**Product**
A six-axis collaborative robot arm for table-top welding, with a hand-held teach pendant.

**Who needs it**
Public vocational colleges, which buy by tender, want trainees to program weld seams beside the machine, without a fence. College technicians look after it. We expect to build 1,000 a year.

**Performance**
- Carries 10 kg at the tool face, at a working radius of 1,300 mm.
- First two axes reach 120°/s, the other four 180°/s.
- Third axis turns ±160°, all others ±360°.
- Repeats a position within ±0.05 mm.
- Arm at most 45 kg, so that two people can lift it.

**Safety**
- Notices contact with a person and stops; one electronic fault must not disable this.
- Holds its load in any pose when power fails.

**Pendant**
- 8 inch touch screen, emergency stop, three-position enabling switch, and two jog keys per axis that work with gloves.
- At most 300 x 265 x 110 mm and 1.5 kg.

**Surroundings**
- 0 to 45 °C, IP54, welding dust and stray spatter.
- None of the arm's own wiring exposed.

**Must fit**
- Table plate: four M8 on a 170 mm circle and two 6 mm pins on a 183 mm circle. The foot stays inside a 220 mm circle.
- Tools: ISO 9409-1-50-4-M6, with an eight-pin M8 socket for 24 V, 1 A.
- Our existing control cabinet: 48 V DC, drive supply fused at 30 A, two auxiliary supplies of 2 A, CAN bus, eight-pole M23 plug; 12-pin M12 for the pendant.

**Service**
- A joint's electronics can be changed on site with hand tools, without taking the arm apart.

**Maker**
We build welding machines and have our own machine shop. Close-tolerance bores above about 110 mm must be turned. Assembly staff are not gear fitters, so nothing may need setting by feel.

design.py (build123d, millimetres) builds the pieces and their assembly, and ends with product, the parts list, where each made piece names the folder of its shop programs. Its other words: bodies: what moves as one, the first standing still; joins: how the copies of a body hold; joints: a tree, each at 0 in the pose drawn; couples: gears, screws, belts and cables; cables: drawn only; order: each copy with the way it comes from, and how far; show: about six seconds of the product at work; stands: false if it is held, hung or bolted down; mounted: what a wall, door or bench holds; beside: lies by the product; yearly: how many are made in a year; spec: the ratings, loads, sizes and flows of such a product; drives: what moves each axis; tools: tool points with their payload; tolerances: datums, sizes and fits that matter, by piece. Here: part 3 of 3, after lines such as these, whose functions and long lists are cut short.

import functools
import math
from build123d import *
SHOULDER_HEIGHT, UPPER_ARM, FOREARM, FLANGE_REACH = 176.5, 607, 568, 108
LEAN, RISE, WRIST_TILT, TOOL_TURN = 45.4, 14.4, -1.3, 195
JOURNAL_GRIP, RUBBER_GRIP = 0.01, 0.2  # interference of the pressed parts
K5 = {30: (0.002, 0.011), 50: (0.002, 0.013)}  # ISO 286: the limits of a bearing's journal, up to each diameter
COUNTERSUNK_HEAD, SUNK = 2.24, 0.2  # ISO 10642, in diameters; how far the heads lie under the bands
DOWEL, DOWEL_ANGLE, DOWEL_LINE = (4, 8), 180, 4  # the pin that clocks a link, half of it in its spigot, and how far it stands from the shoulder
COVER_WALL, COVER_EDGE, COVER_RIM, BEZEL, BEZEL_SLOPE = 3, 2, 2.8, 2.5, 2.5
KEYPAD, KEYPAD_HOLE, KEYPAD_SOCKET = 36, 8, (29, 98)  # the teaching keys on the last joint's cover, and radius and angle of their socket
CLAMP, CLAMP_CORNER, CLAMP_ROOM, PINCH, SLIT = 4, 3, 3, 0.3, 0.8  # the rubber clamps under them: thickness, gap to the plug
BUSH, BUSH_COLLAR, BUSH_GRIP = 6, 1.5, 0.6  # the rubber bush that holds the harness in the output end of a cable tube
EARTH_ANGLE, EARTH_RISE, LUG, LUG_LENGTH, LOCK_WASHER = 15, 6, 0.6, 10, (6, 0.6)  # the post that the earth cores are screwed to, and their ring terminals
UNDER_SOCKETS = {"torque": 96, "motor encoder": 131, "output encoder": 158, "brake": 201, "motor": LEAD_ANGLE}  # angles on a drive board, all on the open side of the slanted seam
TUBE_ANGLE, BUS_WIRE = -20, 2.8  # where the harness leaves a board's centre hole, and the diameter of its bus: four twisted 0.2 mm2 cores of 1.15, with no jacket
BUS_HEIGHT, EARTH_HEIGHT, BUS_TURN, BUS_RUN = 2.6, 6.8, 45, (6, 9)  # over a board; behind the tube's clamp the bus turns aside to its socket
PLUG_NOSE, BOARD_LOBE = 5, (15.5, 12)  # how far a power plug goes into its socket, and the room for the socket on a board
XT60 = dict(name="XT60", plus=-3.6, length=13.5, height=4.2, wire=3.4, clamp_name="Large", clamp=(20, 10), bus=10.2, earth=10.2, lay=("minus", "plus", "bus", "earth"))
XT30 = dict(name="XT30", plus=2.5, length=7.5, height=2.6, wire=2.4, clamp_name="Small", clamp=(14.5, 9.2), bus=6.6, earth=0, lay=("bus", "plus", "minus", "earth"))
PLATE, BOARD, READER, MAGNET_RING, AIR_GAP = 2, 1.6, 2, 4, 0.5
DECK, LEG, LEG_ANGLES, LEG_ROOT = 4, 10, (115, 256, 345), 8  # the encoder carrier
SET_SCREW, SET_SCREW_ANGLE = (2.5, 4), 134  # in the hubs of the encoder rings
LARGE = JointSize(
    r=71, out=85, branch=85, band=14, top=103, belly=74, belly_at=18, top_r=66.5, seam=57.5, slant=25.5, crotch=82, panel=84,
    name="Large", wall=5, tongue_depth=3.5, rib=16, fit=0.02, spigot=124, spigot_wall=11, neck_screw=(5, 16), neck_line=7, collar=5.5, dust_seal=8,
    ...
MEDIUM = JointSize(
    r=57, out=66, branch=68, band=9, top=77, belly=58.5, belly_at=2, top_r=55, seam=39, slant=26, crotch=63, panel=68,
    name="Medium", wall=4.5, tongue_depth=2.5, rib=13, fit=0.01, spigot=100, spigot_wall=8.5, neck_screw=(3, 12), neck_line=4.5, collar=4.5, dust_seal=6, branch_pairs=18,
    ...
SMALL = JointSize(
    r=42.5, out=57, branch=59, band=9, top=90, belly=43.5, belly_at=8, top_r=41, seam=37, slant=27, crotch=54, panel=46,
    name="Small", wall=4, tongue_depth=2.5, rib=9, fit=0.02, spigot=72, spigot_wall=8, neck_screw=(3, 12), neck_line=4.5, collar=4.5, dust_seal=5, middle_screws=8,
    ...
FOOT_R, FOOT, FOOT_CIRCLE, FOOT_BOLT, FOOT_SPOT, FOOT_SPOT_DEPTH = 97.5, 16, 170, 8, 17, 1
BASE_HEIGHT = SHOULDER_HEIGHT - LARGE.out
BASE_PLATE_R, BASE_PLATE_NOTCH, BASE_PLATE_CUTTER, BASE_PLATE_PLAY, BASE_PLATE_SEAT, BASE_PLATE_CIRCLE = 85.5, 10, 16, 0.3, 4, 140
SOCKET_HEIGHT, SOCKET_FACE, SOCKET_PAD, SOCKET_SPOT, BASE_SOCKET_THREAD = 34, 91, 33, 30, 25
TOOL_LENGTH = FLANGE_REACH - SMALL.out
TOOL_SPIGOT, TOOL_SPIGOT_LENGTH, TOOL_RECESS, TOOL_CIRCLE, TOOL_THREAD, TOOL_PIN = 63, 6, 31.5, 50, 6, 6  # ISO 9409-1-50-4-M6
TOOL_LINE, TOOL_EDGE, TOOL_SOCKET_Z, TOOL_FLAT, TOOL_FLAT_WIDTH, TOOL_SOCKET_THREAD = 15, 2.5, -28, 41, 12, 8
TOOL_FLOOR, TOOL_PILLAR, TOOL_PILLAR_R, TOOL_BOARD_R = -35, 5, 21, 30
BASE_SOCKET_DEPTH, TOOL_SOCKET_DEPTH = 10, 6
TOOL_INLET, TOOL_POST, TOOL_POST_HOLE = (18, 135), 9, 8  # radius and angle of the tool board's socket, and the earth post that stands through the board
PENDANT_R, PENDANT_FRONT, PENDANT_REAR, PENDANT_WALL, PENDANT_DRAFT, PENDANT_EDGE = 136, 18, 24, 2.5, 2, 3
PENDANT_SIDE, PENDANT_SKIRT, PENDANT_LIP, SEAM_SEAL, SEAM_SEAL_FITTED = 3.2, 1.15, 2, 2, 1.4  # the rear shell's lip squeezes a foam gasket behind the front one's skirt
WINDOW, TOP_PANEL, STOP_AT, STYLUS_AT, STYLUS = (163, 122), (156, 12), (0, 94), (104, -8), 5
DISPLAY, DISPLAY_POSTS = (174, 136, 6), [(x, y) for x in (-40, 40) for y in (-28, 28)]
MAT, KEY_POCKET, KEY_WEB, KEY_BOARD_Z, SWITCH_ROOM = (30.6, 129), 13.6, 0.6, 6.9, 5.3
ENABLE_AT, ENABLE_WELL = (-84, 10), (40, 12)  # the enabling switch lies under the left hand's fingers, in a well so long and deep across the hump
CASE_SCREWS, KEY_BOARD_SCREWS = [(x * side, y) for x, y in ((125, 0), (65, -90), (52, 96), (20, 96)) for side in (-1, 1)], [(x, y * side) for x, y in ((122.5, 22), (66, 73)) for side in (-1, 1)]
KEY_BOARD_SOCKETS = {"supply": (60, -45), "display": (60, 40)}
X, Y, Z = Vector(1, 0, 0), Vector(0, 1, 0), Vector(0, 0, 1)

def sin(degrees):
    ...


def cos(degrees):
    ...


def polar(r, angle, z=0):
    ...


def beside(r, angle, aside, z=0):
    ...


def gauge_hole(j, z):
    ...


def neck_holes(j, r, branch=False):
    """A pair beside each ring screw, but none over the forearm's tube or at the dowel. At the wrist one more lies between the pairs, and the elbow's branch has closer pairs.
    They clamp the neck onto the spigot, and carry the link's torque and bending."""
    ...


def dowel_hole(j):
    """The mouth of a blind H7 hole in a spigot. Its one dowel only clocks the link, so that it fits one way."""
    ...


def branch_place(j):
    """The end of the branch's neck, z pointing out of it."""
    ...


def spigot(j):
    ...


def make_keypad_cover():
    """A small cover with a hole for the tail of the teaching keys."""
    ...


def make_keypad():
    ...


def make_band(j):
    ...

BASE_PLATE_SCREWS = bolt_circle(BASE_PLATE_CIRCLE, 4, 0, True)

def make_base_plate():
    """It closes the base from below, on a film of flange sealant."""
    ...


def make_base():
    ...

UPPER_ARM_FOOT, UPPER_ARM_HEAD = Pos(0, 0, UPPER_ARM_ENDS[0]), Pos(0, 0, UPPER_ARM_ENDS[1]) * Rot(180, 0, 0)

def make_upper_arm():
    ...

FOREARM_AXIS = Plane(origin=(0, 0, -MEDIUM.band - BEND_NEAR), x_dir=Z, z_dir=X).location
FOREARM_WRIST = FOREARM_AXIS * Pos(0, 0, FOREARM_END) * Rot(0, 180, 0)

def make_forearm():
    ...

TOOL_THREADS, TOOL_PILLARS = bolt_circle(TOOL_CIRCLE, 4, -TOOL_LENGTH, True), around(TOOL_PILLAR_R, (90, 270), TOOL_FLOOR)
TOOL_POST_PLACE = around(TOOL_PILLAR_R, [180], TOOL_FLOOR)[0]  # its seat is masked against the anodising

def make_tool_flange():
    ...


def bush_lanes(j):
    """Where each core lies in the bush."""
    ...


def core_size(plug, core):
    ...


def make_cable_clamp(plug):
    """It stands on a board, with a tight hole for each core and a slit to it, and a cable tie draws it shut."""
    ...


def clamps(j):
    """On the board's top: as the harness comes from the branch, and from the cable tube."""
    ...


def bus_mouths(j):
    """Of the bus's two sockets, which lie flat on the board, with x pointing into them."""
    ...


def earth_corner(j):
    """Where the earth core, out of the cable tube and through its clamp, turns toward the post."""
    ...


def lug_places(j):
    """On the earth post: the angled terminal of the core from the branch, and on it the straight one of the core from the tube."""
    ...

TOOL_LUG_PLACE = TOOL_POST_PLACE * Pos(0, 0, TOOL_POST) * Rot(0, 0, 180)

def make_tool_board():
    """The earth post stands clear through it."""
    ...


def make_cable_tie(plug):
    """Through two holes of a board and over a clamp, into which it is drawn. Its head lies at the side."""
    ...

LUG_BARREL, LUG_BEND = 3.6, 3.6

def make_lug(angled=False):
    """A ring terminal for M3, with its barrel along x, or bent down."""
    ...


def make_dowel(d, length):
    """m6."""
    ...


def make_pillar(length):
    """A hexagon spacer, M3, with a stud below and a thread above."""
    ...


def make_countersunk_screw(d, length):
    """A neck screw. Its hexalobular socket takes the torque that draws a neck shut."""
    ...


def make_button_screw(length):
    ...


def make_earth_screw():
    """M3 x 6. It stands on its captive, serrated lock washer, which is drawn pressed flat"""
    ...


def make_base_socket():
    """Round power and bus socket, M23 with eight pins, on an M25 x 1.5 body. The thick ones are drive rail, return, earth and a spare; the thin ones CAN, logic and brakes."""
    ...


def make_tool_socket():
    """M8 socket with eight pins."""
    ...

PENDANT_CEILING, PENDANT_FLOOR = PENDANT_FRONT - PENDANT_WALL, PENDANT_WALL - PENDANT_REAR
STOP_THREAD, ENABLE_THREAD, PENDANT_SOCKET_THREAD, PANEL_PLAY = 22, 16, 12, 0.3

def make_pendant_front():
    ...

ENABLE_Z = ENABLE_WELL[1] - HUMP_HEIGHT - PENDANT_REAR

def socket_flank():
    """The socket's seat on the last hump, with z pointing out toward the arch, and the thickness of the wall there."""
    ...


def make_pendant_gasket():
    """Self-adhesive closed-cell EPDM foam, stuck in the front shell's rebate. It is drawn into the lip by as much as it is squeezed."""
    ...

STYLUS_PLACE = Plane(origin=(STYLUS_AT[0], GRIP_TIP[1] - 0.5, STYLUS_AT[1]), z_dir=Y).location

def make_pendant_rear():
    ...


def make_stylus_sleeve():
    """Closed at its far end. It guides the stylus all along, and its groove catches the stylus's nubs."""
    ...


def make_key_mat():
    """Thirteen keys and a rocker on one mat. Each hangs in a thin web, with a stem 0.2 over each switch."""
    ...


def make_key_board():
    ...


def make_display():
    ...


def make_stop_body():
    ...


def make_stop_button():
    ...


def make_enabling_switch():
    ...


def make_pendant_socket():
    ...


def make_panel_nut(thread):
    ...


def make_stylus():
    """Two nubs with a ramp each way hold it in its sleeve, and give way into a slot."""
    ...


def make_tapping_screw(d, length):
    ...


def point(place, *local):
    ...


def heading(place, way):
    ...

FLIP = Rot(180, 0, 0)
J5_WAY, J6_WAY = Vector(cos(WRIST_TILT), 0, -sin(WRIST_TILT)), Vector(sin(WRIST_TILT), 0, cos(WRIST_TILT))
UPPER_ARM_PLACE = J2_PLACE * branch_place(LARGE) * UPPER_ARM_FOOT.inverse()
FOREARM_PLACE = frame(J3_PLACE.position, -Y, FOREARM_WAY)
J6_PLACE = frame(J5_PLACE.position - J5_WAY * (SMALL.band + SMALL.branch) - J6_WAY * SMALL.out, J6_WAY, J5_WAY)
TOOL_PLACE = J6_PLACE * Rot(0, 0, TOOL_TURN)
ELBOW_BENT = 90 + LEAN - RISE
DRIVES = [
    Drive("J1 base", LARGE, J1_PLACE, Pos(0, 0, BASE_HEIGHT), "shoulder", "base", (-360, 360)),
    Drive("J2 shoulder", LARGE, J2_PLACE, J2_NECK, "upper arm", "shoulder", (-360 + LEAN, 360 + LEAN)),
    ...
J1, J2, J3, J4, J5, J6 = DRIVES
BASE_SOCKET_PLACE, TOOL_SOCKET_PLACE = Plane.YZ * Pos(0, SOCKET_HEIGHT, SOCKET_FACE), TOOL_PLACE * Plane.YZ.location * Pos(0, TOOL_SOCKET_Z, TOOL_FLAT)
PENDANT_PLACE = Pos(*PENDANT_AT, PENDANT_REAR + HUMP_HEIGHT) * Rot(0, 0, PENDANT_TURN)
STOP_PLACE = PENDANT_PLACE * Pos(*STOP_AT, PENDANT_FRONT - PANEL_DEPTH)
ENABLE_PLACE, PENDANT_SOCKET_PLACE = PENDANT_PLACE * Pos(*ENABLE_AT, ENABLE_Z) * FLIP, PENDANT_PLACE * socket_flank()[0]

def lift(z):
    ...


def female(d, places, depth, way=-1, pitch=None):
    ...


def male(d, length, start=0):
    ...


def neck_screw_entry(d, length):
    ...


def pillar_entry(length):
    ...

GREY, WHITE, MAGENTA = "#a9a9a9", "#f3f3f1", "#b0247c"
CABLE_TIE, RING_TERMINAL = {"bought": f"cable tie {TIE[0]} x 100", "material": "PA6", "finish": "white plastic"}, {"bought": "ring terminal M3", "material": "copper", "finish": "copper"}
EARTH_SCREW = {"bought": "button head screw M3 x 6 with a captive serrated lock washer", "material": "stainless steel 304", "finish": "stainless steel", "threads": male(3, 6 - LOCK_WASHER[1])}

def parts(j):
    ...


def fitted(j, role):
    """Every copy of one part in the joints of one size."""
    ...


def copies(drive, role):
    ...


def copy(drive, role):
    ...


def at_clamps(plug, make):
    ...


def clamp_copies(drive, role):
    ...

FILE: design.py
class Neck:
    """Where two links meet: the copy that has the spigot and its dowel, the band, and the screws."""

    def __init__(self, size, place, body, spigot, band):
        self.size, self.place, self.body, self.spigot, self.band = size, place, body, spigot, band
        self.takes_tube = spigot in ("Upper arm-1", "Forearm-1")

    def holes(self):
        return [self.place * hole for hole in neck_holes(self.size, self.size.neck_r - SUNK, self.takes_tube)]

    def dowel_hole(self):
        return self.place * dowel_hole(self.size)

    def copies(self, role, count):
        """count gives the number in any one neck."""
        before = sum(count(n) for n in NECKS[: NECKS.index(self)] if n.size is self.size)
        return [f"{self.size.name} neck {role}-{before + k + 1}" for k in range(count(self))]

    def screws(self):
        return self.copies("screw", lambda n: len(n.holes()))

    def dowel(self):
        return self.copies("dowel", lambda n: 1)[0]


# Six bands are magenta. Those at the foot of the upper arm, at J4 and at J6 are grey.
NECKS = [
    Neck(LARGE, J1.neck, "base", copy(J1, "output flange"), "Large band-1"),
    Neck(LARGE, J2.neck, "shoulder", copy(J2, "output flange"), "Large band-2"),
    Neck(LARGE, J2.place * branch_place(LARGE), "upper arm", "Upper arm-1", "Large grey band-1"),
    Neck(MEDIUM, J3.place * branch_place(MEDIUM), "upper arm", "Upper arm-1", "Medium band-1"),
    Neck(MEDIUM, J3.neck, "forearm", copy(J3, "output flange"), "Medium band-2"),
    Neck(SMALL, J4.place * branch_place(SMALL), "forearm", "Forearm-1", "Small band-1"),
    Neck(SMALL, J4.neck, "wrist 1", copy(J4, "output flange"), "Small grey band-1"),
    Neck(SMALL, J5.neck, "wrist 2", copy(J5, "output flange"), "Small band-2"),
    Neck(SMALL, J6.neck, "tool", copy(J6, "output flange"), "Small grey band-2"),
]


def bands(name):
    necks = [n for n in NECKS if n.band.startswith(name)]
    shape = make_band(necks[0].size)
    return [n.place * shape for n in necks]


def neck_screws(j):
    return [hole * make_countersunk_screw(*j.neck_screw) for n in NECKS if n.size is j for hole in n.holes()]


def neck_dowels(j):
    return [n.dowel_hole() * Pos(0, 0, -DOWEL[1] / 2) * make_dowel(*DOWEL) for n in NECKS if n.size is j]


if __name__ == "__main__":
    assembly = Compound(children=[
        Location() * make_base(),  # Base-1
        BASE_SOCKET_PLACE * make_base_socket(),  # Base socket-1
        Pos(0, 0, BASE_PLATE_SEAT - PLATE) * make_base_plate(),  # Base plate-1
        *[place * Pos(0, 0, BASE_PLATE_SEAT - PLATE) * FLIP * make_button_screw(8) for place in BASE_PLATE_SCREWS],  # Base plate screw
        UPPER_ARM_PLACE * make_upper_arm(),  # Upper arm-1
        FOREARM_PLACE * make_forearm(),  # Forearm-1
        TOOL_PLACE * make_tool_flange(),  # Tool flange-1
        TOOL_SOCKET_PLACE * make_tool_socket(),  # Tool socket-1
        TOOL_PLACE * Pos(0, 0, TOOL_FLOOR + TOOL_PILLAR) * make_tool_board(),  # Tool board-1
        *[TOOL_PLACE * place * make_pillar(TOOL_PILLAR) for place in TOOL_PILLARS],  # Tool board pillar
        *[TOOL_PLACE * place * Pos(0, 0, TOOL_PILLAR + BOARD) * make_button_screw(5) for place in TOOL_PILLARS],  # Tool board screw
        TOOL_PLACE * TOOL_POST_PLACE * make_pillar(TOOL_POST),  # Tool earth post-1
        TOOL_PLACE * TOOL_LUG_PLACE * make_lug(),  # Tool earth lug-1
        TOOL_PLACE * TOOL_LUG_PLACE * Pos(0, 0, LUG) * make_earth_screw(),  # Tool earth screw-1
        *at_clamps(XT60, make_cable_clamp),  # Large cable clamp
        *at_clamps(XT30, make_cable_clamp),  # Small cable clamp
        *at_clamps(XT60, make_cable_tie),  # Large cable tie
        *at_clamps(XT30, make_cable_tie),  # Small cable tie
        *bands("Large band"),  # Large band
        *bands("Large grey band"),  # Large grey band
        *bands("Medium band"),  # Medium band
        *bands("Small band"),  # Small band
        *bands("Small grey band"),  # Small grey band
        *neck_screws(LARGE),  # Large neck screw
        *neck_screws(MEDIUM),  # Medium neck screw
        *neck_screws(SMALL),  # Small neck screw
        *neck_dowels(LARGE),  # Large neck dowel
        *neck_dowels(MEDIUM),  # Medium neck dowel
        *neck_dowels(SMALL),  # Small neck dowel
        *fitted(LARGE, "housing"),  # Large housing
        *fitted(LARGE, "cover"),  # Large cover
        *fitted(LARGE, "bezel"),  # Large bezel
        *fitted(LARGE, "gasket"),  # Large gasket
        *fitted(LARGE, "motor can"),  # Large motor can
        *fitted(LARGE, "adapter plate"),  # Large adapter plate
        *fitted(LARGE, "motor shaft"),  # Large motor shaft
        *fitted(LARGE, "cam nut"),  # Large cam nut
        *fitted(LARGE, "output flange"),  # Large output flange
        *fitted(LARGE, "cable tube"),  # Large cable tube
        *fitted(LARGE, "cable bush"),  # Large cable bush
        *fitted(LARGE, "encoder carrier"),  # Large encoder carrier
        *fitted(LARGE, "drive board"),  # Large drive board
        *fitted(LARGE, "flexspline"),  # Large flexspline
        *fitted(LARGE, "rigid ring"),  # Large rigid ring
        *fitted(LARGE, "wave generator"),  # Large wave generator
        *fitted(LARGE, "main bearing inner ring"),  # Large main bearing inner ring
        *fitted(LARGE, "main bearing outer ring"),  # Large main bearing outer ring
        *fitted(LARGE, "stator"),  # Large stator
        *fitted(LARGE, "rotor"),  # Large rotor
        *fitted(LARGE, "brake"),  # Large brake
        *fitted(LARGE, "brake disc"),  # Large brake disc
        *fitted(LARGE, "front bearing inner ring"),  # Large front bearing inner ring
        *fitted(LARGE, "front bearing outer ring"),  # Large front bearing outer ring
        *fitted(LARGE, "rear bearing inner ring"),  # Large rear bearing inner ring
        *fitted(LARGE, "rear bearing outer ring"),  # Large rear bearing outer ring
        *fitted(LARGE, "tube bearing inner ring"),  # Large tube bearing inner ring
        *fitted(LARGE, "tube bearing outer ring"),  # Large tube bearing outer ring
        *fitted(LARGE, "wave spring"),  # Large wave spring
        *fitted(LARGE, "shaft seal"),  # Large shaft seal
        *fitted(LARGE, "nose seal"),  # Large nose seal

        *fitted(LARGE, "brim seal"),  # Large brim seal
        *fitted(LARGE, "ring seal"),  # Large ring seal
        *fitted(LARGE, "dust seal"),  # Large dust seal
        *fitted(LARGE, "cable guard"),  # Large cable guard
        *fitted(LARGE, "motor encoder ring"),  # Large motor encoder ring
        *fitted(LARGE, "motor encoder set screw"),  # Large motor encoder set screw
        *fitted(LARGE, "output encoder ring"),  # Large output encoder ring
        *fitted(LARGE, "output encoder set screw"),  # Large output encoder set screw
        *fitted(LARGE, "motor encoder reader"),  # Large motor encoder reader
        *fitted(LARGE, "output encoder reader"),  # Large output encoder reader
        *fitted(LARGE, "heat pad"),  # Large heat pad
        *fitted(LARGE, "can dowel"),  # Large can dowel
        *fitted(LARGE, "board pillar"),  # Large board pillar
        *fitted(LARGE, "cover pillar"),  # Large cover pillar
        *fitted(LARGE, "earth post"),  # Large earth post
        *fitted(LARGE, "angled earth lug"),  # Large angled earth lug
        *fitted(LARGE, "earth lug"),  # Large earth lug
        *fitted(LARGE, "earth screw"),  # Large earth screw
        *fitted(LARGE, "earth tie"),  # Large earth tie
        *fitted(LARGE, "gear screw"),  # Large gear screw
        *fitted(LARGE, "ring screw"),  # Large ring screw
        *fitted(LARGE, "brake screw"),  # Large brake screw
        *fitted(LARGE, "carrier screw"),  # Large carrier screw
        *fitted(LARGE, "reader screw"),  # Large reader screw
        *fitted(LARGE, "cover screw"),  # Large cover screw
        *fitted(MEDIUM, "housing"),  # Medium housing
        *fitted(MEDIUM, "cover"),  # Medium cover
        *fitted(MEDIUM, "bezel"),  # Medium bezel
        *fitted(MEDIUM, "gasket"),  # Medium gasket
        *fitted(MEDIUM, "motor can"),  # Medium motor can
        *fitted(MEDIUM, "adapter plate"),  # Medium adapter plate
        *fitted(MEDIUM, "motor shaft"),  # Medium motor shaft
        *fitted(MEDIUM, "cam nut"),  # Medium cam nut
        *fitted(MEDIUM, "output flange"),  # Medium output flange
        *fitted(MEDIUM, "cable tube"),  # Medium cable tube
        *fitted(MEDIUM, "cable bush"),  # Medium cable bush
        *fitted(MEDIUM, "encoder carrier"),  # Medium encoder carrier
        *fitted(MEDIUM, "drive board"),  # Medium drive board
        *fitted(MEDIUM, "flexspline"),  # Medium flexspline
        *fitted(MEDIUM, "rigid ring"),  # Medium rigid ring
        *fitted(MEDIUM, "wave generator"),  # Medium wave generator
        *fitted(MEDIUM, "main bearing inner ring"),  # Medium main bearing inner ring
        *fitted(MEDIUM, "main bearing outer ring"),  # Medium main bearing outer ring
        *fitted(MEDIUM, "stator"),  # Medium stator
        *fitted(MEDIUM, "rotor"),  # Medium rotor
        *fitted(MEDIUM, "brake"),  # Medium brake
        *fitted(MEDIUM, "brake disc"),  # Medium brake disc
        *fitted(MEDIUM, "front bearing inner ring"),  # Medium front bearing inner ring
        *fitted(MEDIUM, "front bearing outer ring"),  # Medium front bearing outer ring
        *fitted(MEDIUM, "rear bearing inner ring"),  # Medium rear bearing inner ring
        *fitted(MEDIUM, "rear bearing outer ring"),  # Medium rear bearing outer ring
        *fitted(MEDIUM, "tube bearing inner ring"),  # Medium tube bearing inner ring
        *fitted(MEDIUM, "tube bearing outer ring"),  # Medium tube bearing outer ring
        *fitted(MEDIUM, "wave spring"),  # Medium wave spring
        *fitted(MEDIUM, "shaft seal"),  # Medium shaft seal
        *fitted(MEDIUM, "nose seal"),  # Medium nose seal
        *fitted(MEDIUM, "brim seal"),  # Medium brim seal
        *fitted(MEDIUM, "ring seal"),  # Medium ring seal
        *fitted(MEDIUM, "dust seal"),  # Medium dust seal
        *fitted(MEDIUM, "cable guard"),  # Medium cable guard
        *fitted(MEDIUM, "motor encoder ring"),  # Medium motor encoder ring
        *fitted(MEDIUM, "motor encoder set screw"),  # Medium motor encoder set screw
        *fitted(MEDIUM, "output encoder ring"),  # Medium output encoder ring
        *fitted(MEDIUM, "output encoder set screw"),  # Medium output encoder set screw
        *fitted(MEDIUM, "motor encoder reader"),  # Medium motor encoder reader
        *fitted(MEDIUM, "output encoder reader"),  # Medium output encoder reader
        *fitted(MEDIUM, "heat pad"),  # Medium heat pad
        *fitted(MEDIUM, "can dowel"),  # Medium can dowel
        *fitted(MEDIUM, "board pillar"),  # Medium board pillar
        *fitted(MEDIUM, "cover pillar"),  # Medium cover pillar
        *fitted(MEDIUM, "earth post"),  # Medium earth post
        *fitted(MEDIUM, "angled earth lug"),  # Medium angled earth lug
        *fitted(MEDIUM, "earth lug"),  # Medium earth lug
        *fitted(MEDIUM, "earth screw"),  # Medium earth screw
        *fitted(MEDIUM, "earth tie"),  # Medium earth tie
        *fitted(MEDIUM, "gear screw"),  # Medium gear screw
        *fitted(MEDIUM, "ring screw"),  # Medium ring screw
        *fitted(MEDIUM, "brake screw"),  # Medium brake screw
        *fitted(MEDIUM, "carrier screw"),  # Medium carrier screw
        *fitted(MEDIUM, "reader screw"),  # Medium reader screw
        *fitted(MEDIUM, "cover screw"),  # Medium cover screw
        *fitted(SMALL, "housing"),  # Small housing
        *fitted(SMALL, "cover"),  # Small cover
        *fitted(SMALL, "bezel"),  # Small bezel
        *fitted(SMALL, "gasket"),  # Small gasket
        *fitted(SMALL, "motor can"),  # Small motor can
        *fitted(SMALL, "adapter plate"),  # Small adapter plate
        *fitted(SMALL, "motor shaft"),  # Small motor shaft
        *fitted(SMALL, "cam nut"),  # Small cam nut
        *fitted(SMALL, "output flange"),  # Small output flange
        *fitted(SMALL, "cable tube"),  # Small cable tube
        *fitted(SMALL, "cable bush"),  # Small cable bush
        *fitted(SMALL, "encoder carrier"),  # Small encoder carrier
        *fitted(SMALL, "drive board"),  # Small drive board
        *fitted(SMALL, "flexspline"),  # Small flexspline
        *fitted(SMALL, "rigid ring"),  # Small rigid ring
        *fitted(SMALL, "wave generator"),  # Small wave generator
        *fitted(SMALL, "main bearing inner ring"),  # Small main bearing inner ring
        *fitted(SMALL, "main bearing outer ring"),  # Small main bearing outer ring
        *fitted(SMALL, "stator"),  # Small stator
        *fitted(SMALL, "rotor"),  # Small rotor
        *fitted(SMALL, "brake"),  # Small brake
        *fitted(SMALL, "brake disc"),  # Small brake disc
        *fitted(SMALL, "front bearing inner ring"),  # Small front bearing inner ring
        *fitted(SMALL, "front bearing outer ring"),  # Small front bearing outer ring
        *fitted(SMALL, "rear bearing inner ring"),  # Small rear bearing inner ring
        *fitted(SMALL, "rear bearing outer ring"),  # Small rear bearing outer ring
        *fitted(SMALL, "tube bearing inner ring"),  # Small tube bearing inner ring
        *fitted(SMALL, "tube bearing outer ring"),  # Small tube bearing outer ring
        *fitted(SMALL, "wave spring"),  # Small wave spring
        *fitted(SMALL, "shaft seal"),  # Small shaft seal
        *fitted(SMALL, "nose seal"),  # Small nose seal
        *fitted(SMALL, "brim seal"),  # Small brim seal
        *fitted(SMALL, "ring seal"),  # Small ring seal
        *fitted(SMALL, "dust seal"),  # Small dust seal
        *fitted(SMALL, "cable guard"),  # Small cable guard
        *fitted(SMALL, "motor encoder ring"),  # Small motor encoder ring
        *fitted(SMALL, "motor encoder set screw"),  # Small motor encoder set screw
        *fitted(SMALL, "output encoder ring"),  # Small output encoder ring
        *fitted(SMALL, "output encoder set screw"),  # Small output encoder set screw
        *fitted(SMALL, "motor encoder reader"),  # Small motor encoder reader
        *fitted(SMALL, "output encoder reader"),  # Small output encoder reader
        *fitted(SMALL, "heat pad"),  # Small heat pad
        *fitted(SMALL, "can dowel"),  # Small can dowel
        *fitted(SMALL, "board pillar"),  # Small board pillar
        *fitted(SMALL, "cover pillar"),  # Small cover pillar
        *fitted(SMALL, "earth post"),  # Small earth post
        *fitted(SMALL, "angled earth lug"),  # Small angled earth lug
        *fitted(SMALL, "earth lug"),  # Small earth lug
        *fitted(SMALL, "earth screw"),  # Small earth screw
        *fitted(SMALL, "earth tie"),  # Small earth tie
        *fitted(SMALL, "gear screw"),  # Small gear screw
        *fitted(SMALL, "ring screw"),  # Small ring screw
        *fitted(SMALL, "brake screw"),  # Small brake screw
        *fitted(SMALL, "carrier screw"),  # Small carrier screw
        *fitted(SMALL, "reader screw"),  # Small reader screw
        *fitted(SMALL, "cover screw"),  # Small cover screw
        J6_PLACE * make_keypad_cover(),  # Keypad cover-1
        J6_PLACE * Pos(0, 0, SMALL.z_top - BEZEL) * make_keypad(),  # Teaching keys-1
        PENDANT_PLACE * make_pendant_front(),  # Pendant front-1
        PENDANT_PLACE * make_pendant_rear(),  # Pendant rear-1
        PENDANT_PLACE * Pos(0, 0, PENDANT_LIP + SEAM_SEAL_FITTED - SEAM_SEAL) * make_pendant_gasket(),  # Pendant gasket-1
        PENDANT_PLACE * make_key_mat(),  # Key mat-1
        PENDANT_PLACE * Pos(0, 0, KEY_BOARD_Z) * make_key_board(),  # Key board-1
        PENDANT_PLACE * Pos(0, 0, PENDANT_CEILING) * make_display(),  # Display-1
        PENDANT_PLACE * STYLUS_PLACE * make_stylus_sleeve(),  # Stylus sleeve-1
        PENDANT_PLACE * STYLUS_PLACE * make_stylus(),  # Stylus-1
        STOP_PLACE * make_stop_body(),  # Stop switch-1
        STOP_PLACE * make_stop_button(),  # Stop button-1
        STOP_PLACE * Pos(0, 0, 0.4 - PENDANT_WALL) * make_panel_nut(STOP_THREAD),  # Stop nut-1
        ENABLE_PLACE * make_enabling_switch(),  # Enabling switch-1
        ENABLE_PLACE * Pos(0, 0, -PENDANT_WALL) * make_panel_nut(ENABLE_THREAD),  # Enabling switch nut-1
        PENDANT_SOCKET_PLACE * make_pendant_socket(),  # Pendant socket-1
        PENDANT_SOCKET_PLACE * Pos(0, 0, -socket_flank()[1]) * make_panel_nut(PENDANT_SOCKET_THREAD),  # Pendant socket nut-1
        *[PENDANT_PLACE * Pos(*at, -PENDANT_WALL) * FLIP * make_tapping_screw(2.9, 13) for at in CASE_SCREWS],  # Pendant screw
        *[PENDANT_PLACE * Pos(*at, KEY_BOARD_Z) * FLIP * make_tapping_screw(2.2, 6.5) for at in KEY_BOARD_SCREWS],  # Key board screw
    ])


# ---------------------------------------------------------------- the product


def pendant_pieces():
    def panel_part(name, thread, finish, grams):
        return {"bought": name, "material": "PA6", "finish": finish, "grams": grams, "threads": male(thread, 12)}

    def nut(thread):
        return {"bought": f"ring nut M{thread} x 1", "material": "PA6", "finish": "black plastic", "threads": female(thread, lift(0), 4)}

    stop = "emergency stop, 22 mm, two opening contacts, 24 V 1 A"
    return {
        "Pendant front": {"folder": "pendant_front", "material": "ABS", "finish": "#202022 plastic"},
        "Pendant rear": {"folder": "pendant_rear", "material": "ABS", "finish": "#202022 plastic"},
        "Pendant gasket": {"folder": "pendant_gasket", "material": "foam", "finish": "black rubber"},
        "Key mat": {"folder": "key_mat", "material": "silicone", "finish": "#e6e6e4 rubber"},
        "Key board": {"folder": "key_board", "material": "FR4", "finish": "green"},
        "Display": {"bought": "8 inch touch display with its controller and an adhesive gasket, 5 V 4 W", "material": "glass", "finish": "#060608 plastic", "grams": 330},
        "Stylus sleeve": {"folder": "stylus_sleeve", "material": "aluminium 6061-T6", "finish": "black anodised aluminium"},
        "Stylus": {"bought": "touch screen stylus 5 x 70", "material": "acetal (POM)", "finish": "black plastic"},
        "Stop switch": panel_part(stop, STOP_THREAD, "yellow plastic", 25),
        "Stop button": {"bought": stop, "material": "PA6", "finish": "#d0282c plastic"},
        "Stop nut": nut(STOP_THREAD),
        "Enabling switch": panel_part("three-position enabling switch, 16 mm, two contacts, 24 V 1 A", ENABLE_THREAD, "yellow plastic", 18),
        "Enabling switch nut": nut(ENABLE_THREAD),
        "Pendant socket": panel_part("M12 panel socket, 12 pins, 24 V 1.5 A", PENDANT_SOCKET_THREAD, "nickel", 12),
        "Pendant socket nut": nut(PENDANT_SOCKET_THREAD),
        "Pendant screw": {"bought": "TAPPING 2.9x13"},
        "Key board screw": {"bought": "TAPPING 2.2x6.5"},
    }


PENDANT_SCREWS, KEY_BOARD_COPIES = [f"Pendant screw-{k + 1}" for k in range(len(CASE_SCREWS))], [f"Key board screw-{k + 1}" for k in range(len(KEY_BOARD_SCREWS))]
PENDANT = [*[f"{name}-1" for name in pendant_pieces() if not name.endswith("screw")], *PENDANT_SCREWS, *KEY_BOARD_COPIES]


def pieces():
    """The castings are A356 in the T6 temper."""
    out = {
        "Base": {"folder": "base", "material": "aluminium A356", "finish": f"{GREY} paint"},
        "Upper arm": {"folder": "upper_arm", "material": "aluminium A356", "finish": f"{GREY} paint"},
        "Forearm": {"folder": "forearm", "material": "aluminium A356", "finish": f"{WHITE} paint"},
        "Tool flange": {"folder": "tool_flange", "material": "aluminium 6061-T6", "finish": "aluminium"},
        "Base plate": {"folder": "base_plate", "material": "aluminium 5052-H32", "finish": "aluminium"},
        "Base plate screw": {"bought": "ISO7380 M3x8"},
        "Keypad cover": {"folder": "keypad_cover", "material": "ABS", "finish": f"{GREY} plastic"},
        "Teaching keys": {"bought": "self-adhesive membrane keypad, three keys, IP65", "material": "PC", "finish": "dark grey plastic"},
        "Tool board": {"folder": "tool_board", "material": "FR4", "finish": "green"},
        "Tool board pillar": pillar_entry(TOOL_PILLAR),
        "Tool board screw": {"bought": "ISO7380 M3x5"},
        "Tool earth post": pillar_entry(TOOL_POST),
        "Tool earth screw": EARTH_SCREW,
        "Tool earth lug": RING_TERMINAL,
        "Base socket": {"bought": "M23 panel socket, 48 V 30 A, earth and four signal pins, IP67", "material": "brass", "finish": "nickel", "grams": 80, "threads": male(BASE_SOCKET_THREAD, BASE_SOCKET_DEPTH)},
        "Tool socket": {"bought": "M8 panel socket, 8 pins, 24 V 1 A, IP67", "material": "brass", "finish": "nickel", "grams": 6, "threads": male(TOOL_SOCKET_THREAD, TOOL_SOCKET_DEPTH)},
    }
    for n in NECKS:
        out[n.band[:-2]] = {"folder": f"{n.size.name.lower()}_band", "material": "TPE", "finish": f"{GREY if 'grey' in n.band else MAGENTA} plastic"}
        out[f"{n.size.name} neck screw"] = neck_screw_entry(*n.size.neck_screw)
        out[f"{n.size.name} neck dowel"] = {"bought": "ISO2338 {}x{}".format(*DOWEL)}
    for name in (XT60["clamp_name"], XT30["clamp_name"]):
        out |= {f"{name} cable clamp": {"folder": f"{name.lower()}_cable_clamp", "material": "rubber EPDM", "finish": "black rubber"}, f"{name} cable tie": CABLE_TIE}
    for j in (LARGE, MEDIUM, SMALL):
        out |= {f"{j.name} {role}": part.entry for role, part in parts(j).items()}
    return out | pendant_pieces()


BASE_PLATE_COPIES = [f"Base plate screw-{k + 1}" for k in range(len(BASE_PLATE_SCREWS))]
TOOL_BOARD_PILLARS, TOOL_BOARD_SCREWS = ["Tool board pillar-1", "Tool board pillar-2"], ["Tool board screw-1", "Tool board screw-2"]


def bodies():
    out = {"base": ["Base-1", "Base socket-1", "Base plate-1", *BASE_PLATE_COPIES, *PENDANT], "shoulder": [], "upper arm": ["Upper arm-1"], "forearm": ["Forearm-1"], "wrist 1": [], "wrist 2": ["Teaching keys-1"],
           "tool": ["Tool flange-1", "Tool socket-1", "Tool board-1", "Tool earth post-1", "Tool earth lug-1", "Tool earth screw-1", *TOOL_BOARD_PILLARS, *TOOL_BOARD_SCREWS]}
    for n in NECKS:
        out[n.body] += [n.band, *n.screws(), n.dowel()]
    for drive in DRIVES:
        carrier = {"housing": drive.body, "output": drive.output_body, "tube": drive.output_body, "rotor": f"{drive.name} rotor"}
        for role, part in parts(drive.size).items():
            out.setdefault(carrier[part.on], []).extend(copies(drive, role))
        out[drive.body] += [*clamp_copies(drive, "cable clamp"), *clamp_copies(drive, "cable tie")]
    return out


def tolerances():
    """Necks and spigots are held close, so that the screws' force goes into the grip and not into closing the play.
    The motor shafts' journals are k5, so that no bearing's inner ring is loose."""
    out, sizes = {}, (LARGE, MEDIUM, SMALL)
    necks = [("Base", LARGE, Pos(0, 0, BASE_HEIGHT)), *[(f"{j.name} housing", j, branch_place(j)) for j in sizes], ("Forearm", MEDIUM, Location()), ("Tool flange", SMALL, Location())]
    spigots = [("Upper arm", LARGE, UPPER_ARM_FOOT), ("Upper arm", MEDIUM, UPPER_ARM_HEAD), ("Forearm", SMALL, FOREARM_WRIST), *[(f"{j.name} output flange", j, Location()) for j in sizes]]

    def hold(piece, j, place, d, size):
        out.setdefault(piece, {"features": []})["features"].append({"at": list(point(place, d / 2, 0, -j.neck_line)), "size": size})

    def journal(bearing, z):
        bore, _, width = bearing
        limits = next(limits for largest, limits in K5.items() if bore <= largest)
        return {"at": [(bore + JOURNAL_GRIP) / 2, 0, z + width / 2], "size": [round(limit - JOURNAL_GRIP, 3) for limit in limits]}

    for piece, j, place in necks:
        hold(piece, j, place, j.spigot, "H7")
    for piece, j, place in spigots:
        hold(piece, j, place, j.spigot - j.fit, "h7")
    for j in sizes:
        out[f"{j.name} motor shaft"] = {"features": [journal(j.front_bearing, j.z_front_bearing), journal(j.bearing, j.z_rear_bearing)]}
    return out


# glue is a retaining compound, or the adhesive backing of a gasket or pad. The front bearing's inner ring is pressed on with that compound too.
# The socket screws are class 12.9. Necks and spigots are degreased, and their screws tightened crosswise to 10 N m (M5) and 2.3 N m (M3).
# Screws in metal, the cam nuts and the studs of the pillars and earth posts have thread lock. The earth screws have lock washers instead, and the covers' have none, as it would crack the ABS.
JOINT_JOINS = [
    ("stator", "motor can", "glue"), ("rotor", "motor shaft", "glue"), ("cable tube", "output flange", "glue"),
    ("front bearing inner ring", "motor shaft", "press"), ("rear bearing inner ring", "motor shaft", "press"), ("front bearing outer ring", "adapter plate", "glue"),
    ("tube bearing inner ring", "cable tube", "press"), ("tube bearing outer ring", "encoder carrier", "glue"), ("heat pad", "encoder carrier", "glue"),
    ("shaft seal", "adapter plate", "press"), ("nose seal", "output flange", "press"), ("dust seal", "housing", "press"), ("can dowel", "motor can", "press"),
    ("cable guard", "cable tube", "press"), ("cable bush", "cable tube", "press"), ("gasket", "cover", "glue"), ("bezel", "cover", "press"), ("earth tie", "earth post", "tie"),
]


def joints():
    """J1 and J2 turn their housings against a standing output; the others turn their outputs. The ranges are the controller's: there are no hard stops."""
    out, couples = [], []
    for drive in DRIVES:
        at, axis, housing_moves = list(drive.place.position), list(heading(drive.place, Z)), drive in (J1, J2)
        on, moves = (drive.output_body, drive.body) if housing_moves else (drive.body, drive.output_body)
        rotor, ratio = f"{drive.name} rotor", drive.size.ratio + 1
        out += [{"name": drive.name, "type": "hinge", "on": on, "moves": moves, "at": at, "axis": axis, "range": list(drive.travel)},
                {"name": rotor, "type": "hinge", "on": drive.body, "moves": rotor, "at": list(point(drive.place, 0, 0, drive.size.z_stack)), "axis": axis}]
        couples.append({"follows": rotor, "drive": drive.name, "ratio": -ratio if housing_moves else ratio,
                        "between": [copy(drive, "wave generator"), copy(drive, "flexspline" if housing_moves else "rigid ring")], "unit": True})
    return out, couples


def put(names, way=None, travel=None):
    names = [names] if isinstance(names, str) else names
    return {"put": names, "from": list(way), "travel": travel} if way is not None else {"put": names}


def dowel_steps(spigot):
    return [put(n.dowel(), heading(n.dowel_hole(), Z), 20) for n in NECKS if n.spigot == spigot]


def joint_steps(drive):
    """A joint is built in its housing: motor, gear and output from the mouth, then encoders and board from behind.
    Last, its section of the harness is threaded through the cable tube, with 5 of slack for the twist, and is held there by the bush.
    Pilots centre every part on the main bearing, so nothing is set by hand, and the screws and the cam's nut undo it in the reverse order."""
    j, rear = drive.size, heading(drive.place, Z)
    front, side, far = -rear, heading(drive.place, polar(1, SET_SCREW_ANGLE)), j.z_top + 20

    def step(way, *roles, travel=far):
        return put([name for role in roles for name in copies(drive, role)], way, travel)

    def group(name, way, *steps):
        return [{"group": f"{drive.name} {name}", "steps": list(steps)}, put(f"@{drive.name} {name}", way, far)]

    (front_brim, rear_brim), (front_ring, rear_ring) = copies(drive, "brim seal"), copies(drive, "ring seal")
    return [
        step(None, "housing"),
        *group("motor", front, step(None, "motor can"), step(front, "can dowel"), step(front, "wave spring"), step(front, "stator"),
               *group("shaft", front, step(None, "motor shaft"), step(rear, "rotor"),
                      step(rear, "rear bearing inner ring", "rear bearing outer ring"), step(front, "front bearing inner ring", "front bearing outer ring")),
               *group("adapter", front, step(None, "adapter plate"), step(rear, "shaft seal")),
               step(rear, "brake", "brake disc"), step(rear, "brake screw")),
        *group("gear", front, step(None, "flexspline"), put(rear_brim, rear, 10), put(front_brim, front, far), step(front, "main bearing inner ring", "main bearing outer ring")),
        step(front, "gear screw"), *group("ring", front, step(None, "rigid ring"), put(rear_ring, rear, 10), put(front_ring, front, 10)),
        step(front, "wave generator"), step(front, "cam nut"), step(front, "dust seal"),
        *group("output", front, step(None, "output flange"), step(rear, "nose seal"), step(rear, "cable tube"), *dowel_steps(copy(drive, "output flange"))),
        step(front, "ring screw"), step(rear, "motor encoder ring"), step(side, "motor encoder set screw"),
        *group("readers", rear, step(None, "encoder carrier"), step(rear, "tube bearing inner ring", "tube bearing outer ring"), step(front, "motor encoder reader"),
               step(rear, "output encoder reader"), step(rear, "reader screw"), step(rear, "heat pad")),
        step(rear, "carrier screw"), step(rear, "output encoder ring"), step(side, "output encoder set screw"), step(rear, "cable guard", travel=20),
        step(rear, "board pillar", "earth post"), step(rear, "drive board"), step(rear, "cover pillar"), step(front, "cable bush", travel=20),
    ]


def pendant_steps():
    front = [put("Pendant front-1"), put("Pendant gasket-1", -Z, 30), put("Display-1", -Z, 30), put("Key mat-1", -Z, 30), put("Key board-1", -Z, 30), put(KEY_BOARD_COPIES, -Z, 30),
             put(["Stop switch-1", "Stop button-1"], Z, 40), put("Stop nut-1", -Z, 40)]
    outward = heading(PENDANT_SOCKET_PLACE, Z)
    rear = [put("Pendant rear-1"), put("Enabling switch-1", -Z, 40), put("Enabling switch nut-1", Z, 50), put("Pendant socket-1", outward, 40),
            {"put": ["Pendant socket nut-1"], "path": [list(outward * -14), list(Z * 50)]}, put("Stylus sleeve-1", heading(PENDANT_PLACE, Y), 70)]
    both = [{"group": "pendant front", "steps": front}, *rear, put("@pendant front", Z, 50), put(PENDANT_SCREWS, -Z, 50), put("Stylus-1", heading(PENDANT_PLACE, Y), 90)]
    return [{"group": "pendant", "steps": both}, put("@pendant", Z, 80)]


def order():
    def joint(drive):
        return {"group": drive.name, "steps": joint_steps(drive)}

    def mate(name, n, way):
        """A link goes onto its spigot or into its neck, with its section of the harness, and is screwed."""
        return [put(name, heading(n.place, Z) * way, 40), *[put(s, heading(hole, Z), 20) for s, hole in zip(n.screws(), n.holes())], {"put": [n.band], "in_place": "opened"}]

    def close(drive):
        """The harness is plugged in on top of the board, screwed to the earth post, clamped and tied; then the cover goes on."""
        rear, far, lid = heading(drive.place, Z), drive.size.top, f"{drive.name} cover"
        return [*[put(copies(drive, role), rear, far) for role in ("angled earth lug", "earth lug", "earth screw")], put(clamp_copies(drive, "cable clamp"), rear, far),
                {"put": [*clamp_copies(drive, "cable tie"), copy(drive, "earth tie")], "in_place": "tied"},
                {"group": lid, "steps": [put(copies(drive, "cover")), put(copies(drive, "gasket"), -rear, far)]}, put(f"@{lid}", rear, far),
                *[put(copies(drive, role), rear, far) for role in ("cover screw", "bezel")]]

    tool_up = heading(TOOL_PLACE, Z)
    tool = [put("Tool flange-1"), put("Tool socket-1", heading(TOOL_SOCKET_PLACE, Z), 20), put([*TOOL_BOARD_PILLARS, "Tool earth post-1"], tool_up, 50), put("Tool board-1", tool_up, 50),
            put(TOOL_BOARD_SCREWS, tool_up, 50), put("Tool earth lug-1", tool_up, 50), put("Tool earth screw-1", tool_up, 50)]
    tubes = [{"group": name, "steps": [put(tube), *dowel_steps(tube)]} for name, tube in (("upper tube", "Upper arm-1"), ("fore tube", "Forearm-1"))]
    links = [(f"@{J1.name}", 1), (f"@{J2.name}", 1), ("@upper tube", 1), (f"@{J3.name}", -1), ("@fore tube", -1), (f"@{J4.name}", -1), (f"@{J5.name}", -1), (f"@{J6.name}", -1), ("@tool end", -1)]
    steps = [*map(joint, DRIVES), *tubes, {"group": "tool end", "steps": tool}, put("Base-1"), put("Base socket-1", X, 30)]
    for n, (name, way) in zip(NECKS, links):
        steps += mate(name, n, way)
    for drive in DRIVES:
        steps += close(drive)
    return [*steps, put("Teaching keys-1", J6_WAY, 10), put("Base plate-1", -Z, 20), put(BASE_PLATE_COPIES, -Z, 20), *pendant_steps()]


# Cables are drawn without their plugs, and without the slack that lets a board or cover be lifted and unplugged.
# The bus, and each lead of a sensor, the tool, the keys or the pendant, has several cores and is drawn as one
BEND = 3.2  # radius of a cable's bends, in diameters
RED, BLACK, VIOLET, GREEN_YELLOW = "red rubber", "black rubber", "#6a3d9a rubber", "#9acd32 rubber"
CORES = {"bus": (135, VIOLET), "plus": (45, RED), "minus": (-135, BLACK), "earth": (-45, GREEN_YELLOW)}  # angle in the bundle, colour
PASSING = {"bus": (8, 4), "plus": (20, 4), "minus": (14, 2), "earth": (14, 8)}  # the cores pass each other in a branch: where each leaves its drop, and how far from the spigot it turns


def cable(d, finish, corners):
    """A cable along (body, point) corners, each of them rounded."""
    (first, start), (last, end) = corners[0], corners[-1]
    through = [(first, start, (corners[1][1] - start).normalized())]
    for (_, before), (body, here), (_, after) in zip(corners, corners[1:], corners[2:]):
        arriving, leaving = (here - before).normalized(), (after - here).normalized()
        half, r = arriving.get_angle(leaving) / 2, BEND * d
        if half < 1:
            through.append((body, here, leaving))
        else:
            tangent, middle = r * sin(half) / cos(half), here + (leaving - arriving).normalized() * (r / cos(half) - r)
            through += [(body, here - arriving * tangent, arriving), (body, middle, (arriving + leaving).normalized()), (body, here + leaving * tangent, leaving)]
    through.append((last, end, (end - corners[-2][1]).normalized()))
    return {"d": d, "finish": finish, "through": [[body, [round(v, 2) for v in at], [round(v, 3) for v in way]] for body, at, way in through]}


def plug_end(clamp, core):
    """Where a power core's plug ends in its socket."""
    return clamp.on(core, CLAMP / 2 + CLAMP_ROOM + clamp.plug["length"] + PLUG_NOSE)


def through_tube(drive, core):
    """From its terminal on top of a drive board, through the clamp, down the cable tube, in which the bundle twists, and out through the bush."""
    j, clamp = drive.size, clamps(drive.size)["tube"]
    d, (y, height), bush = core_size(clamp.plug, core), clamp.lanes[core], bush_lanes(j)[core].rotate(Axis.Z, TUBE_ANGLE)
    if core == "earth":
        ends = [point(lug_places(j)[1], LUG_LENGTH, 0, LUG_BARREL / 2), earth_corner(j)]
    else:
        ends = [point(bus_mouths(j)["tube"], 0, 0, d / 2), clamp.on(core, BUS_RUN[0])] if core == "bus" else [plug_end(clamp, core)]
    top = beside(-0.5 - 1.4 * d * (core == "earth"), TUBE_ANGLE, 0.9 * y, j.z_board + BOARD + height)
    return [*[(drive.body, point(drive.place, p)) for p in (*ends, top, top - Z * (BEND + 1) * d)],
            *[(drive.output_body, point(drive.place, bush + Z * (z - j.spigot_length))) for z in (BUSH + 5, -BUSH_COLLAR)]]


def through_branch(drive, core, lane):
    """From its terminal on top of a drive board, through the clamp, down through the board's notch and into the branch, in line with the point lane."""
    j, clamp, lane = drive.size, clamps(drive.size)["branch"], point(drive.place.inverse(), lane)
    if core == "earth":
        drop = point(lug_places(j)[0], LUG_BEND + LUG_BARREL / 2, 0, -LUG_LENGTH)
        top = [drop]
    else:
        held, mouth = clamp.on(core, 0), bus_mouths(j)["branch"]
        drop = Vector(math.sqrt(j.drop_r**2 - held.Y**2), held.Y, held.Z)
        top = [point(mouth, 0, 0, BUS_WIRE / 2), point(mouth, -4, 0, BUS_WIRE / 2), clamp.on(core, j.branch_bus[0] - 14), drop] if core == "bus" else [plug_end(clamp, core), drop]
    over_rim, short = PASSING[core]
    corners = [*top, (drop.X, drop.Y, j.z_rim + over_rim), (j.branch + j.band - j.spigot_length - short - BEND * clamp.plug["wire"] + lane.Z - j.out, lane.Y, lane.Z)]
    return [(drive.body, point(drive.place, p)) for p in corners]


def harness(core):
    """One core of the harness, in its sections from the base's socket to J6's board. Only the bus and the earth go on to the tool end."""
    def across(inner, outer):
        return [*through_tube(inner, core), *through_branch(outer, core, through_tube(inner, core)[-1][1])[::-1]]

    (angle, finish), heavy, light = CORES[core], XT60["wire"], XT30["wire"]
    foot = through_tube(J1, core)[-1][1]
    height = SOCKET_HEIGHT + 1.5 * foot.X
    base = [*through_tube(J1, core), ("base", Vector(foot.X, foot.Y, height)), ("base", Vector(SOCKET_FACE - BASE_SOCKET_DEPTH, 1.5 * foot.Y, height))]
    lane = point(UPPER_ARM_PLACE, polar(heavy, angle))
    upper_arm = [*through_branch(J2, core, lane), *through_branch(J3, core, lane)[::-1]]
    elbow = point(FOREARM_PLACE.inverse(), through_tube(J3, core)[-1][1])
    lane = point(FOREARM_PLACE, elbow.X, elbow.Y, FOREARM_AXIS.position.Z + 1.5 * elbow.X)
    forearm = [*through_tube(J3, core), ("forearm", lane), *through_branch(J4, core, lane)[::-1]]
    sections = [(heavy, base), (heavy, across(J2, J1)), (heavy, upper_arm), (light, forearm), (light, across(J4, J5)), (light, across(J5, J6))]
    if core in ("bus", "earth"):
        mouth = point(TOOL_PLACE.inverse(), through_tube(J6, core)[-1][1])
        end = point(TOOL_LUG_PLACE, LUG_LENGTH, 0, LUG_BARREL / 2) if core == "earth" else polar(*TOOL_INLET, TOOL_FLOOR + TOOL_PILLAR + BOARD + BUS_WIRE / 2)
        sections.append((light, [*through_tube(J6, core), *[("tool", point(TOOL_PLACE, p)) for p in ((mouth.X, mouth.Y, end.Z), end)]]))
    return [cable(BUS_WIRE if core == "bus" else d, finish, corners) for d, corners in sections]


def joint_leads(drive):
    """From motor, brake, encoders and torque gauges to their sockets under the drive board, and from the winding's thermistor to the motor's read head."""
    j, phase = drive.size, drive.size.phase_wire

    def lead(d, finish, socket, *corners):
        return cable(d, finish, [(drive.body, point(drive.place, beside(r, UNDER_SOCKETS[socket], aside, z))) for r, aside, z in corners])

    def rising(d, finish, socket, r, aside, z):
        return lead(d, finish, socket, (r, aside, z), (j.socket_r, aside, z), (j.socket_r, aside, j.z_board))

    z_winding, z_lid, plug = j.z_stack + j.stack + j.winding, j.z_brake + j.brake[1], polar(j.socket_r, UNDER_SOCKETS["torque"])
    winding_r, reader_r, z_reader = (j.stator - phase) / 2 - 2.5, j.encoder / 2 + 1, j.z_deck - READER / 2
    gauges = [gauge_hole(j, j.z_adapter).position, gauge_hole(j, j.z_rib + 12).position, plug + Z * z_lid, plug + Z * j.z_board]
    return [*[lead(phase, colour, "motor", (winding_r, k * 1.1 * phase, z_winding), (winding_r, k * 1.1 * phase, j.z_brake + 3), (j.socket_r, k * 2 * phase, j.z_board))
              for k, colour in zip((-1, 0, 1), ("yellow rubber", "brown rubber", "blue rubber"))],
            lead(1, "white rubber", "motor", (j.deck_r, 0, z_winding), (j.deck_r, 0, z_reader), (reader_r, 0, z_reader)),
            *[rising(1.2, colour, "brake", j.brake[0] / 2, k, z_lid - 8) for k, colour in zip((-1, 1), (RED, BLACK))],
            rising(1, "grey plastic", "motor encoder", reader_r, 0, z_reader), rising(1, "grey plastic", "output encoder", reader_r, 0, j.z_deck + DECK + READER / 2),
            cable(1.6, "white rubber", [(drive.body, point(drive.place, p)) for p in gauges])]


def tool_lead():
    ends = (TOOL_BOARD_R - 3, 0, TOOL_FLOOR + TOOL_PILLAR + BOARD + 2), (TOOL_FLAT - TOOL_SOCKET_DEPTH, 0, TOOL_SOCKET_Z + 1)
    return cable(3, BLACK, [("tool", point(TOOL_PLACE, p)) for p in ends])


def keypad_lead():
    z, plug = SMALL.z_well - 2, polar(*KEYPAD_SOCKET)
    return cable(1, "grey plastic", [(J6.body, point(J6_PLACE, p)) for p in (Z * (SMALL.z_top - BEZEL), Z * z, plug + Z * z, plug + Z * (SMALL.z_board + BOARD))])


def pendant_leads():
    """Twisted pairs: one for each channel of the stop and of the enabling switch, straight to the socket; supply and bus to the key board; 5 V and data to the display."""
    tail, under, ceiling = point(socket_flank()[0], 0, 0, -15), -2, PENDANT_CEILING - DISPLAY[2]

    def pair(finish, aside, *corners):
        return [cable(1.4, colour, [("base", point(PENDANT_PLACE, Vector(p) + Vector(aside) * side)) for p in corners]) for side, colour in ((1, finish), (-1, BLACK))]

    def to_socket(x, z):
        return (x, tail.Y + 7, z), (x, tail.Y + 7, tail.Z), (x, tail.Y, tail.Z)

    stop, enable, supply, feed = (*STOP_AT, PENDANT_FRONT - 30), (*ENABLE_AT, ENABLE_Z + 20), *[(*at, KEY_BOARD_Z) for at in KEY_BOARD_SOCKETS.values()]
    return [*pair("yellow rubber", (0.8, 0), stop, (*STOP_AT, -19), *to_socket(0, -19)),
            *pair("yellow rubber", (0.6, 0.5), enable, (*ENABLE_AT, -14), (-20, ENABLE_AT[1], -14), *to_socket(-3, -14)),
            *pair(RED, (0.5, 0.6), supply, (*supply[:2], under), *to_socket(3, under)),
            *pair(RED, (0, 0.8), feed, (*feed[:2], under), (20, feed[1], under), (20, feed[1], ceiling))]


SEAM_REACH, SEAM_HEIGHT, TORCH_TILT, WEAVE = 760, 430, 20, 3


def welding(turn, weave=0, spin=-180):
    """Joint angles with the tool pointing down over a straight seam, at a turn of the base."""
    reach, height = SEAM_REACH / cos(turn), SEAM_HEIGHT - SHOULDER_HEIGHT
    bend = math.degrees(math.acos((reach**2 + height**2 - UPPER_ARM**2 - FOREARM**2) / (2 * UPPER_ARM * FOREARM)))
    arm = math.degrees(math.atan2(height, -reach) - math.atan2(FOREARM * sin(bend), UPPER_ARM + FOREARM * cos(bend)))
    shoulder, elbow = arm - 90 + LEAN, bend - ELBOW_BENT
    return {drive.name: round(angle, 1) for drive, angle in zip(DRIVES, (turn, shoulder, elbow, shoulder + elbow + weave, TORCH_TILT, spin))}


def show():
    seam = [{"move": welding(-20 + 5 * k, WEAVE * (-1) ** k), "seconds": 0.25, "steady": True} for k in range(1, 8)]
    return [{"move": welding(-20), "seconds": 1.5}, *seam, {"move": welding(15, spin=180), "seconds": 2.1, "steady": True}, {"move": {drive.name: 0 for drive in DRIVES}, "seconds": 1.5}]


product = {
    "name": "Six-axis collaborative welding robot arm, 10 kg",
    "yearly": 1000,
    "pieces": pieces(),
    "bodies": bodies(),
    "joins": [*[[copies(drive, a)[k], copy(drive, b), how] for drive in DRIVES for a, b, how in JOINT_JOINS for k in range(len(copies(drive, a)))],
              *[[tie, held, "tie"] for drive in DRIVES for tie, clamp in zip(clamp_copies(drive, "cable tie"), clamp_copies(drive, "cable clamp")) for held in (clamp, copy(drive, "drive board"))],
              *[[n.dowel(), n.spigot, "press"] for n in NECKS], ["Pendant gasket-1", "Pendant front-1", "glue"],
              ["Teaching keys-1", "Keypad cover-1", "glue"], ["Display-1", "Pendant front-1", "glue"], ["Stylus sleeve-1", "Pendant rear-1", "glue"], ["Stylus-1", "Stylus sleeve-1", "snap"]],
    "joints": joints()[0],
    "couples": joints()[1],
    # rated and peak are the reducers' limits for mean and repeated torque; at 70% efficiency the motors give 305, 141 and 53 N m for good.
    "drives": [{"joint": d.name, "by": [copy(d, "stator"), copy(d, "rotor")], "rated": d.size.rated, "peak": d.size.peak, "speed": d.size.speed, "brake": True} for d in DRIVES],

    "tools": [{"on": "Tool flange-1", "at": list(point(TOOL_PLACE, 0, 0, -TOOL_LENGTH)), "payload_kg": 10}],
    "tolerances": tolerances(),
    "order": order(),
    "show": show(),
    # Rails: three of 48 V from the control box, each with a fuse of its own there, through the base's socket and from board to board.
    #   Drive rail, 30 A: the red core, and the black one that is the return of all three. 4 mm2 and XT60 plugs as far as J3, whose board has a
    #     15 A fuse for the wrist's 1.5 mm2 and XT30 plugs. The control box takes up the braking energy.
    #   Logic rail, 2 A: one 0.2 mm2 core of the violet bus, on latched Pico-Lock plugs (3 A). It stays on at a stop, and feeds the tool too. From it each
    #     drive board makes 12 V (LM5164), 3.3 V for the controller (TPS62172) and 3.3 V for the monitor (LP2985): 0.3 A for all six.
    #   Brake rail, 2 A: another such core. It feeds only the brake coils, 1.2 A, so no motor that is driven by the arm's weight can hold a brake open.
    #   On the tool board, from the logic rail and behind a 1 A fuse: 24 V 1 A and 12 V (LM5164), and 3.3 V.
    # Bus: CAN in the other two violet cores, which ends in 120 ohms on the tool board. From J6's board on, the tool's return takes the brake core's place.
    # Earth: a green and yellow core as thick as the red one, from the base socket's earth pin and shell through every cable tube, screwed under a lock
    #   washer to the earth post of each joint and of the tool flange, metal on metal. No bearing is part of its path.
    # Strain relief: each length that twists is held by a rubber clamp and tie on the board, ahead of its plugs, and by the bush in the output flange.
    # Motors: each on its own board's three half bridges, by the yellow, brown and blue leads, on an MR60 plug (30 A, 60 A peak) at J1 to J3 and a
    #   Micro-Fit (8.5 A) at the wrist. Rated and peak current: 21 and 32 A at J1 and J2 (0.17 N m/A), 15 and 21.5 A at J3, 5.6 and 7.3 A at the
    #   wrist (0.135 N m/A). At top speed, 2420 rpm at J1 and J2 and 3030 rpm at the others, each makes 43 V.
    # Brakes: each between the brake rail and two low-side switches in series, the controller's and the monitor's, 0.3 A at most, by a red and a black
    #   lead. A diode and a 33 V suppressor in series lie across the coil, so that it lets go at once.
    # Encoders: both absolute, 3.3 V, by a grey ribbon each. The motor's is on the controller's SPI and gives the commutation angle with the brake
    #   still on; the output's is on the monitor's SPI and counts whole turns while the arm is off.
    # Sensors: each joint's torque comes from the gauge bridge on its flexspline, by the white four-core lead, to an INA333 on its board;
    #   motor current comes from three phase shunts. One thermistor lies in each winding, and one beside each power stage. The tool's two outputs,
    #   two inputs and two analogue inputs are on the tool board, by the black lead to the M8 socket. The three teaching keys are on inputs of
    #   J6's board, by a grey ribbon.
    # Monitor: each drive board's second processor has its own supply, clock and CAN node. It checks speed, gauge torque and motor current against the
    #   limits and the controller's figures. Without its consent the gate drivers have no 12 V and the brake closes; the control box hears both channels.
    # Pendant: 24 V 0.4 A and a bus of its own from the control box, at its M12 socket; the key board makes 5 V for the display, and 3.3 V.
    # Stop: the pendant's button and enabling switch have two channels each, through its cable to the control box. The drives brake the arm and
    #   switch their coils off; then the box's safety relays open the drive rail and the brake rail, and the springs close all six brakes.
    # Release: a key on the control box closes the brake rail alone. The pendant then opens one brake at a time, or, with no controller at all,
    #   the service button on that joint's board does, with its cover off.
    "cables": [*[section for core in CORES for section in harness(core)], *[lead for drive in DRIVES for lead in joint_leads(drive)], tool_lead(), keypad_lead(), *pendant_leads()],
    # The base is bolted to a plate on the welding table, with four M8 and two pins that are the user's.
    "stands": False,
    "mounted": ["Base-1"],
    "beside": ["Pendant rear-1"],
    # The arm weighs 40 kg; the pendant is an estimated 1 kg.
    "spec": {"grams": 41000, "volts": 48, "watts": 350, "ip": 54, "ambient": 45, "mates": [["Base-1", f"PCD {FOOT_CIRCLE}"], ["Tool flange-1", f"PCD {TOOL_CIRCLE}"]]},
}
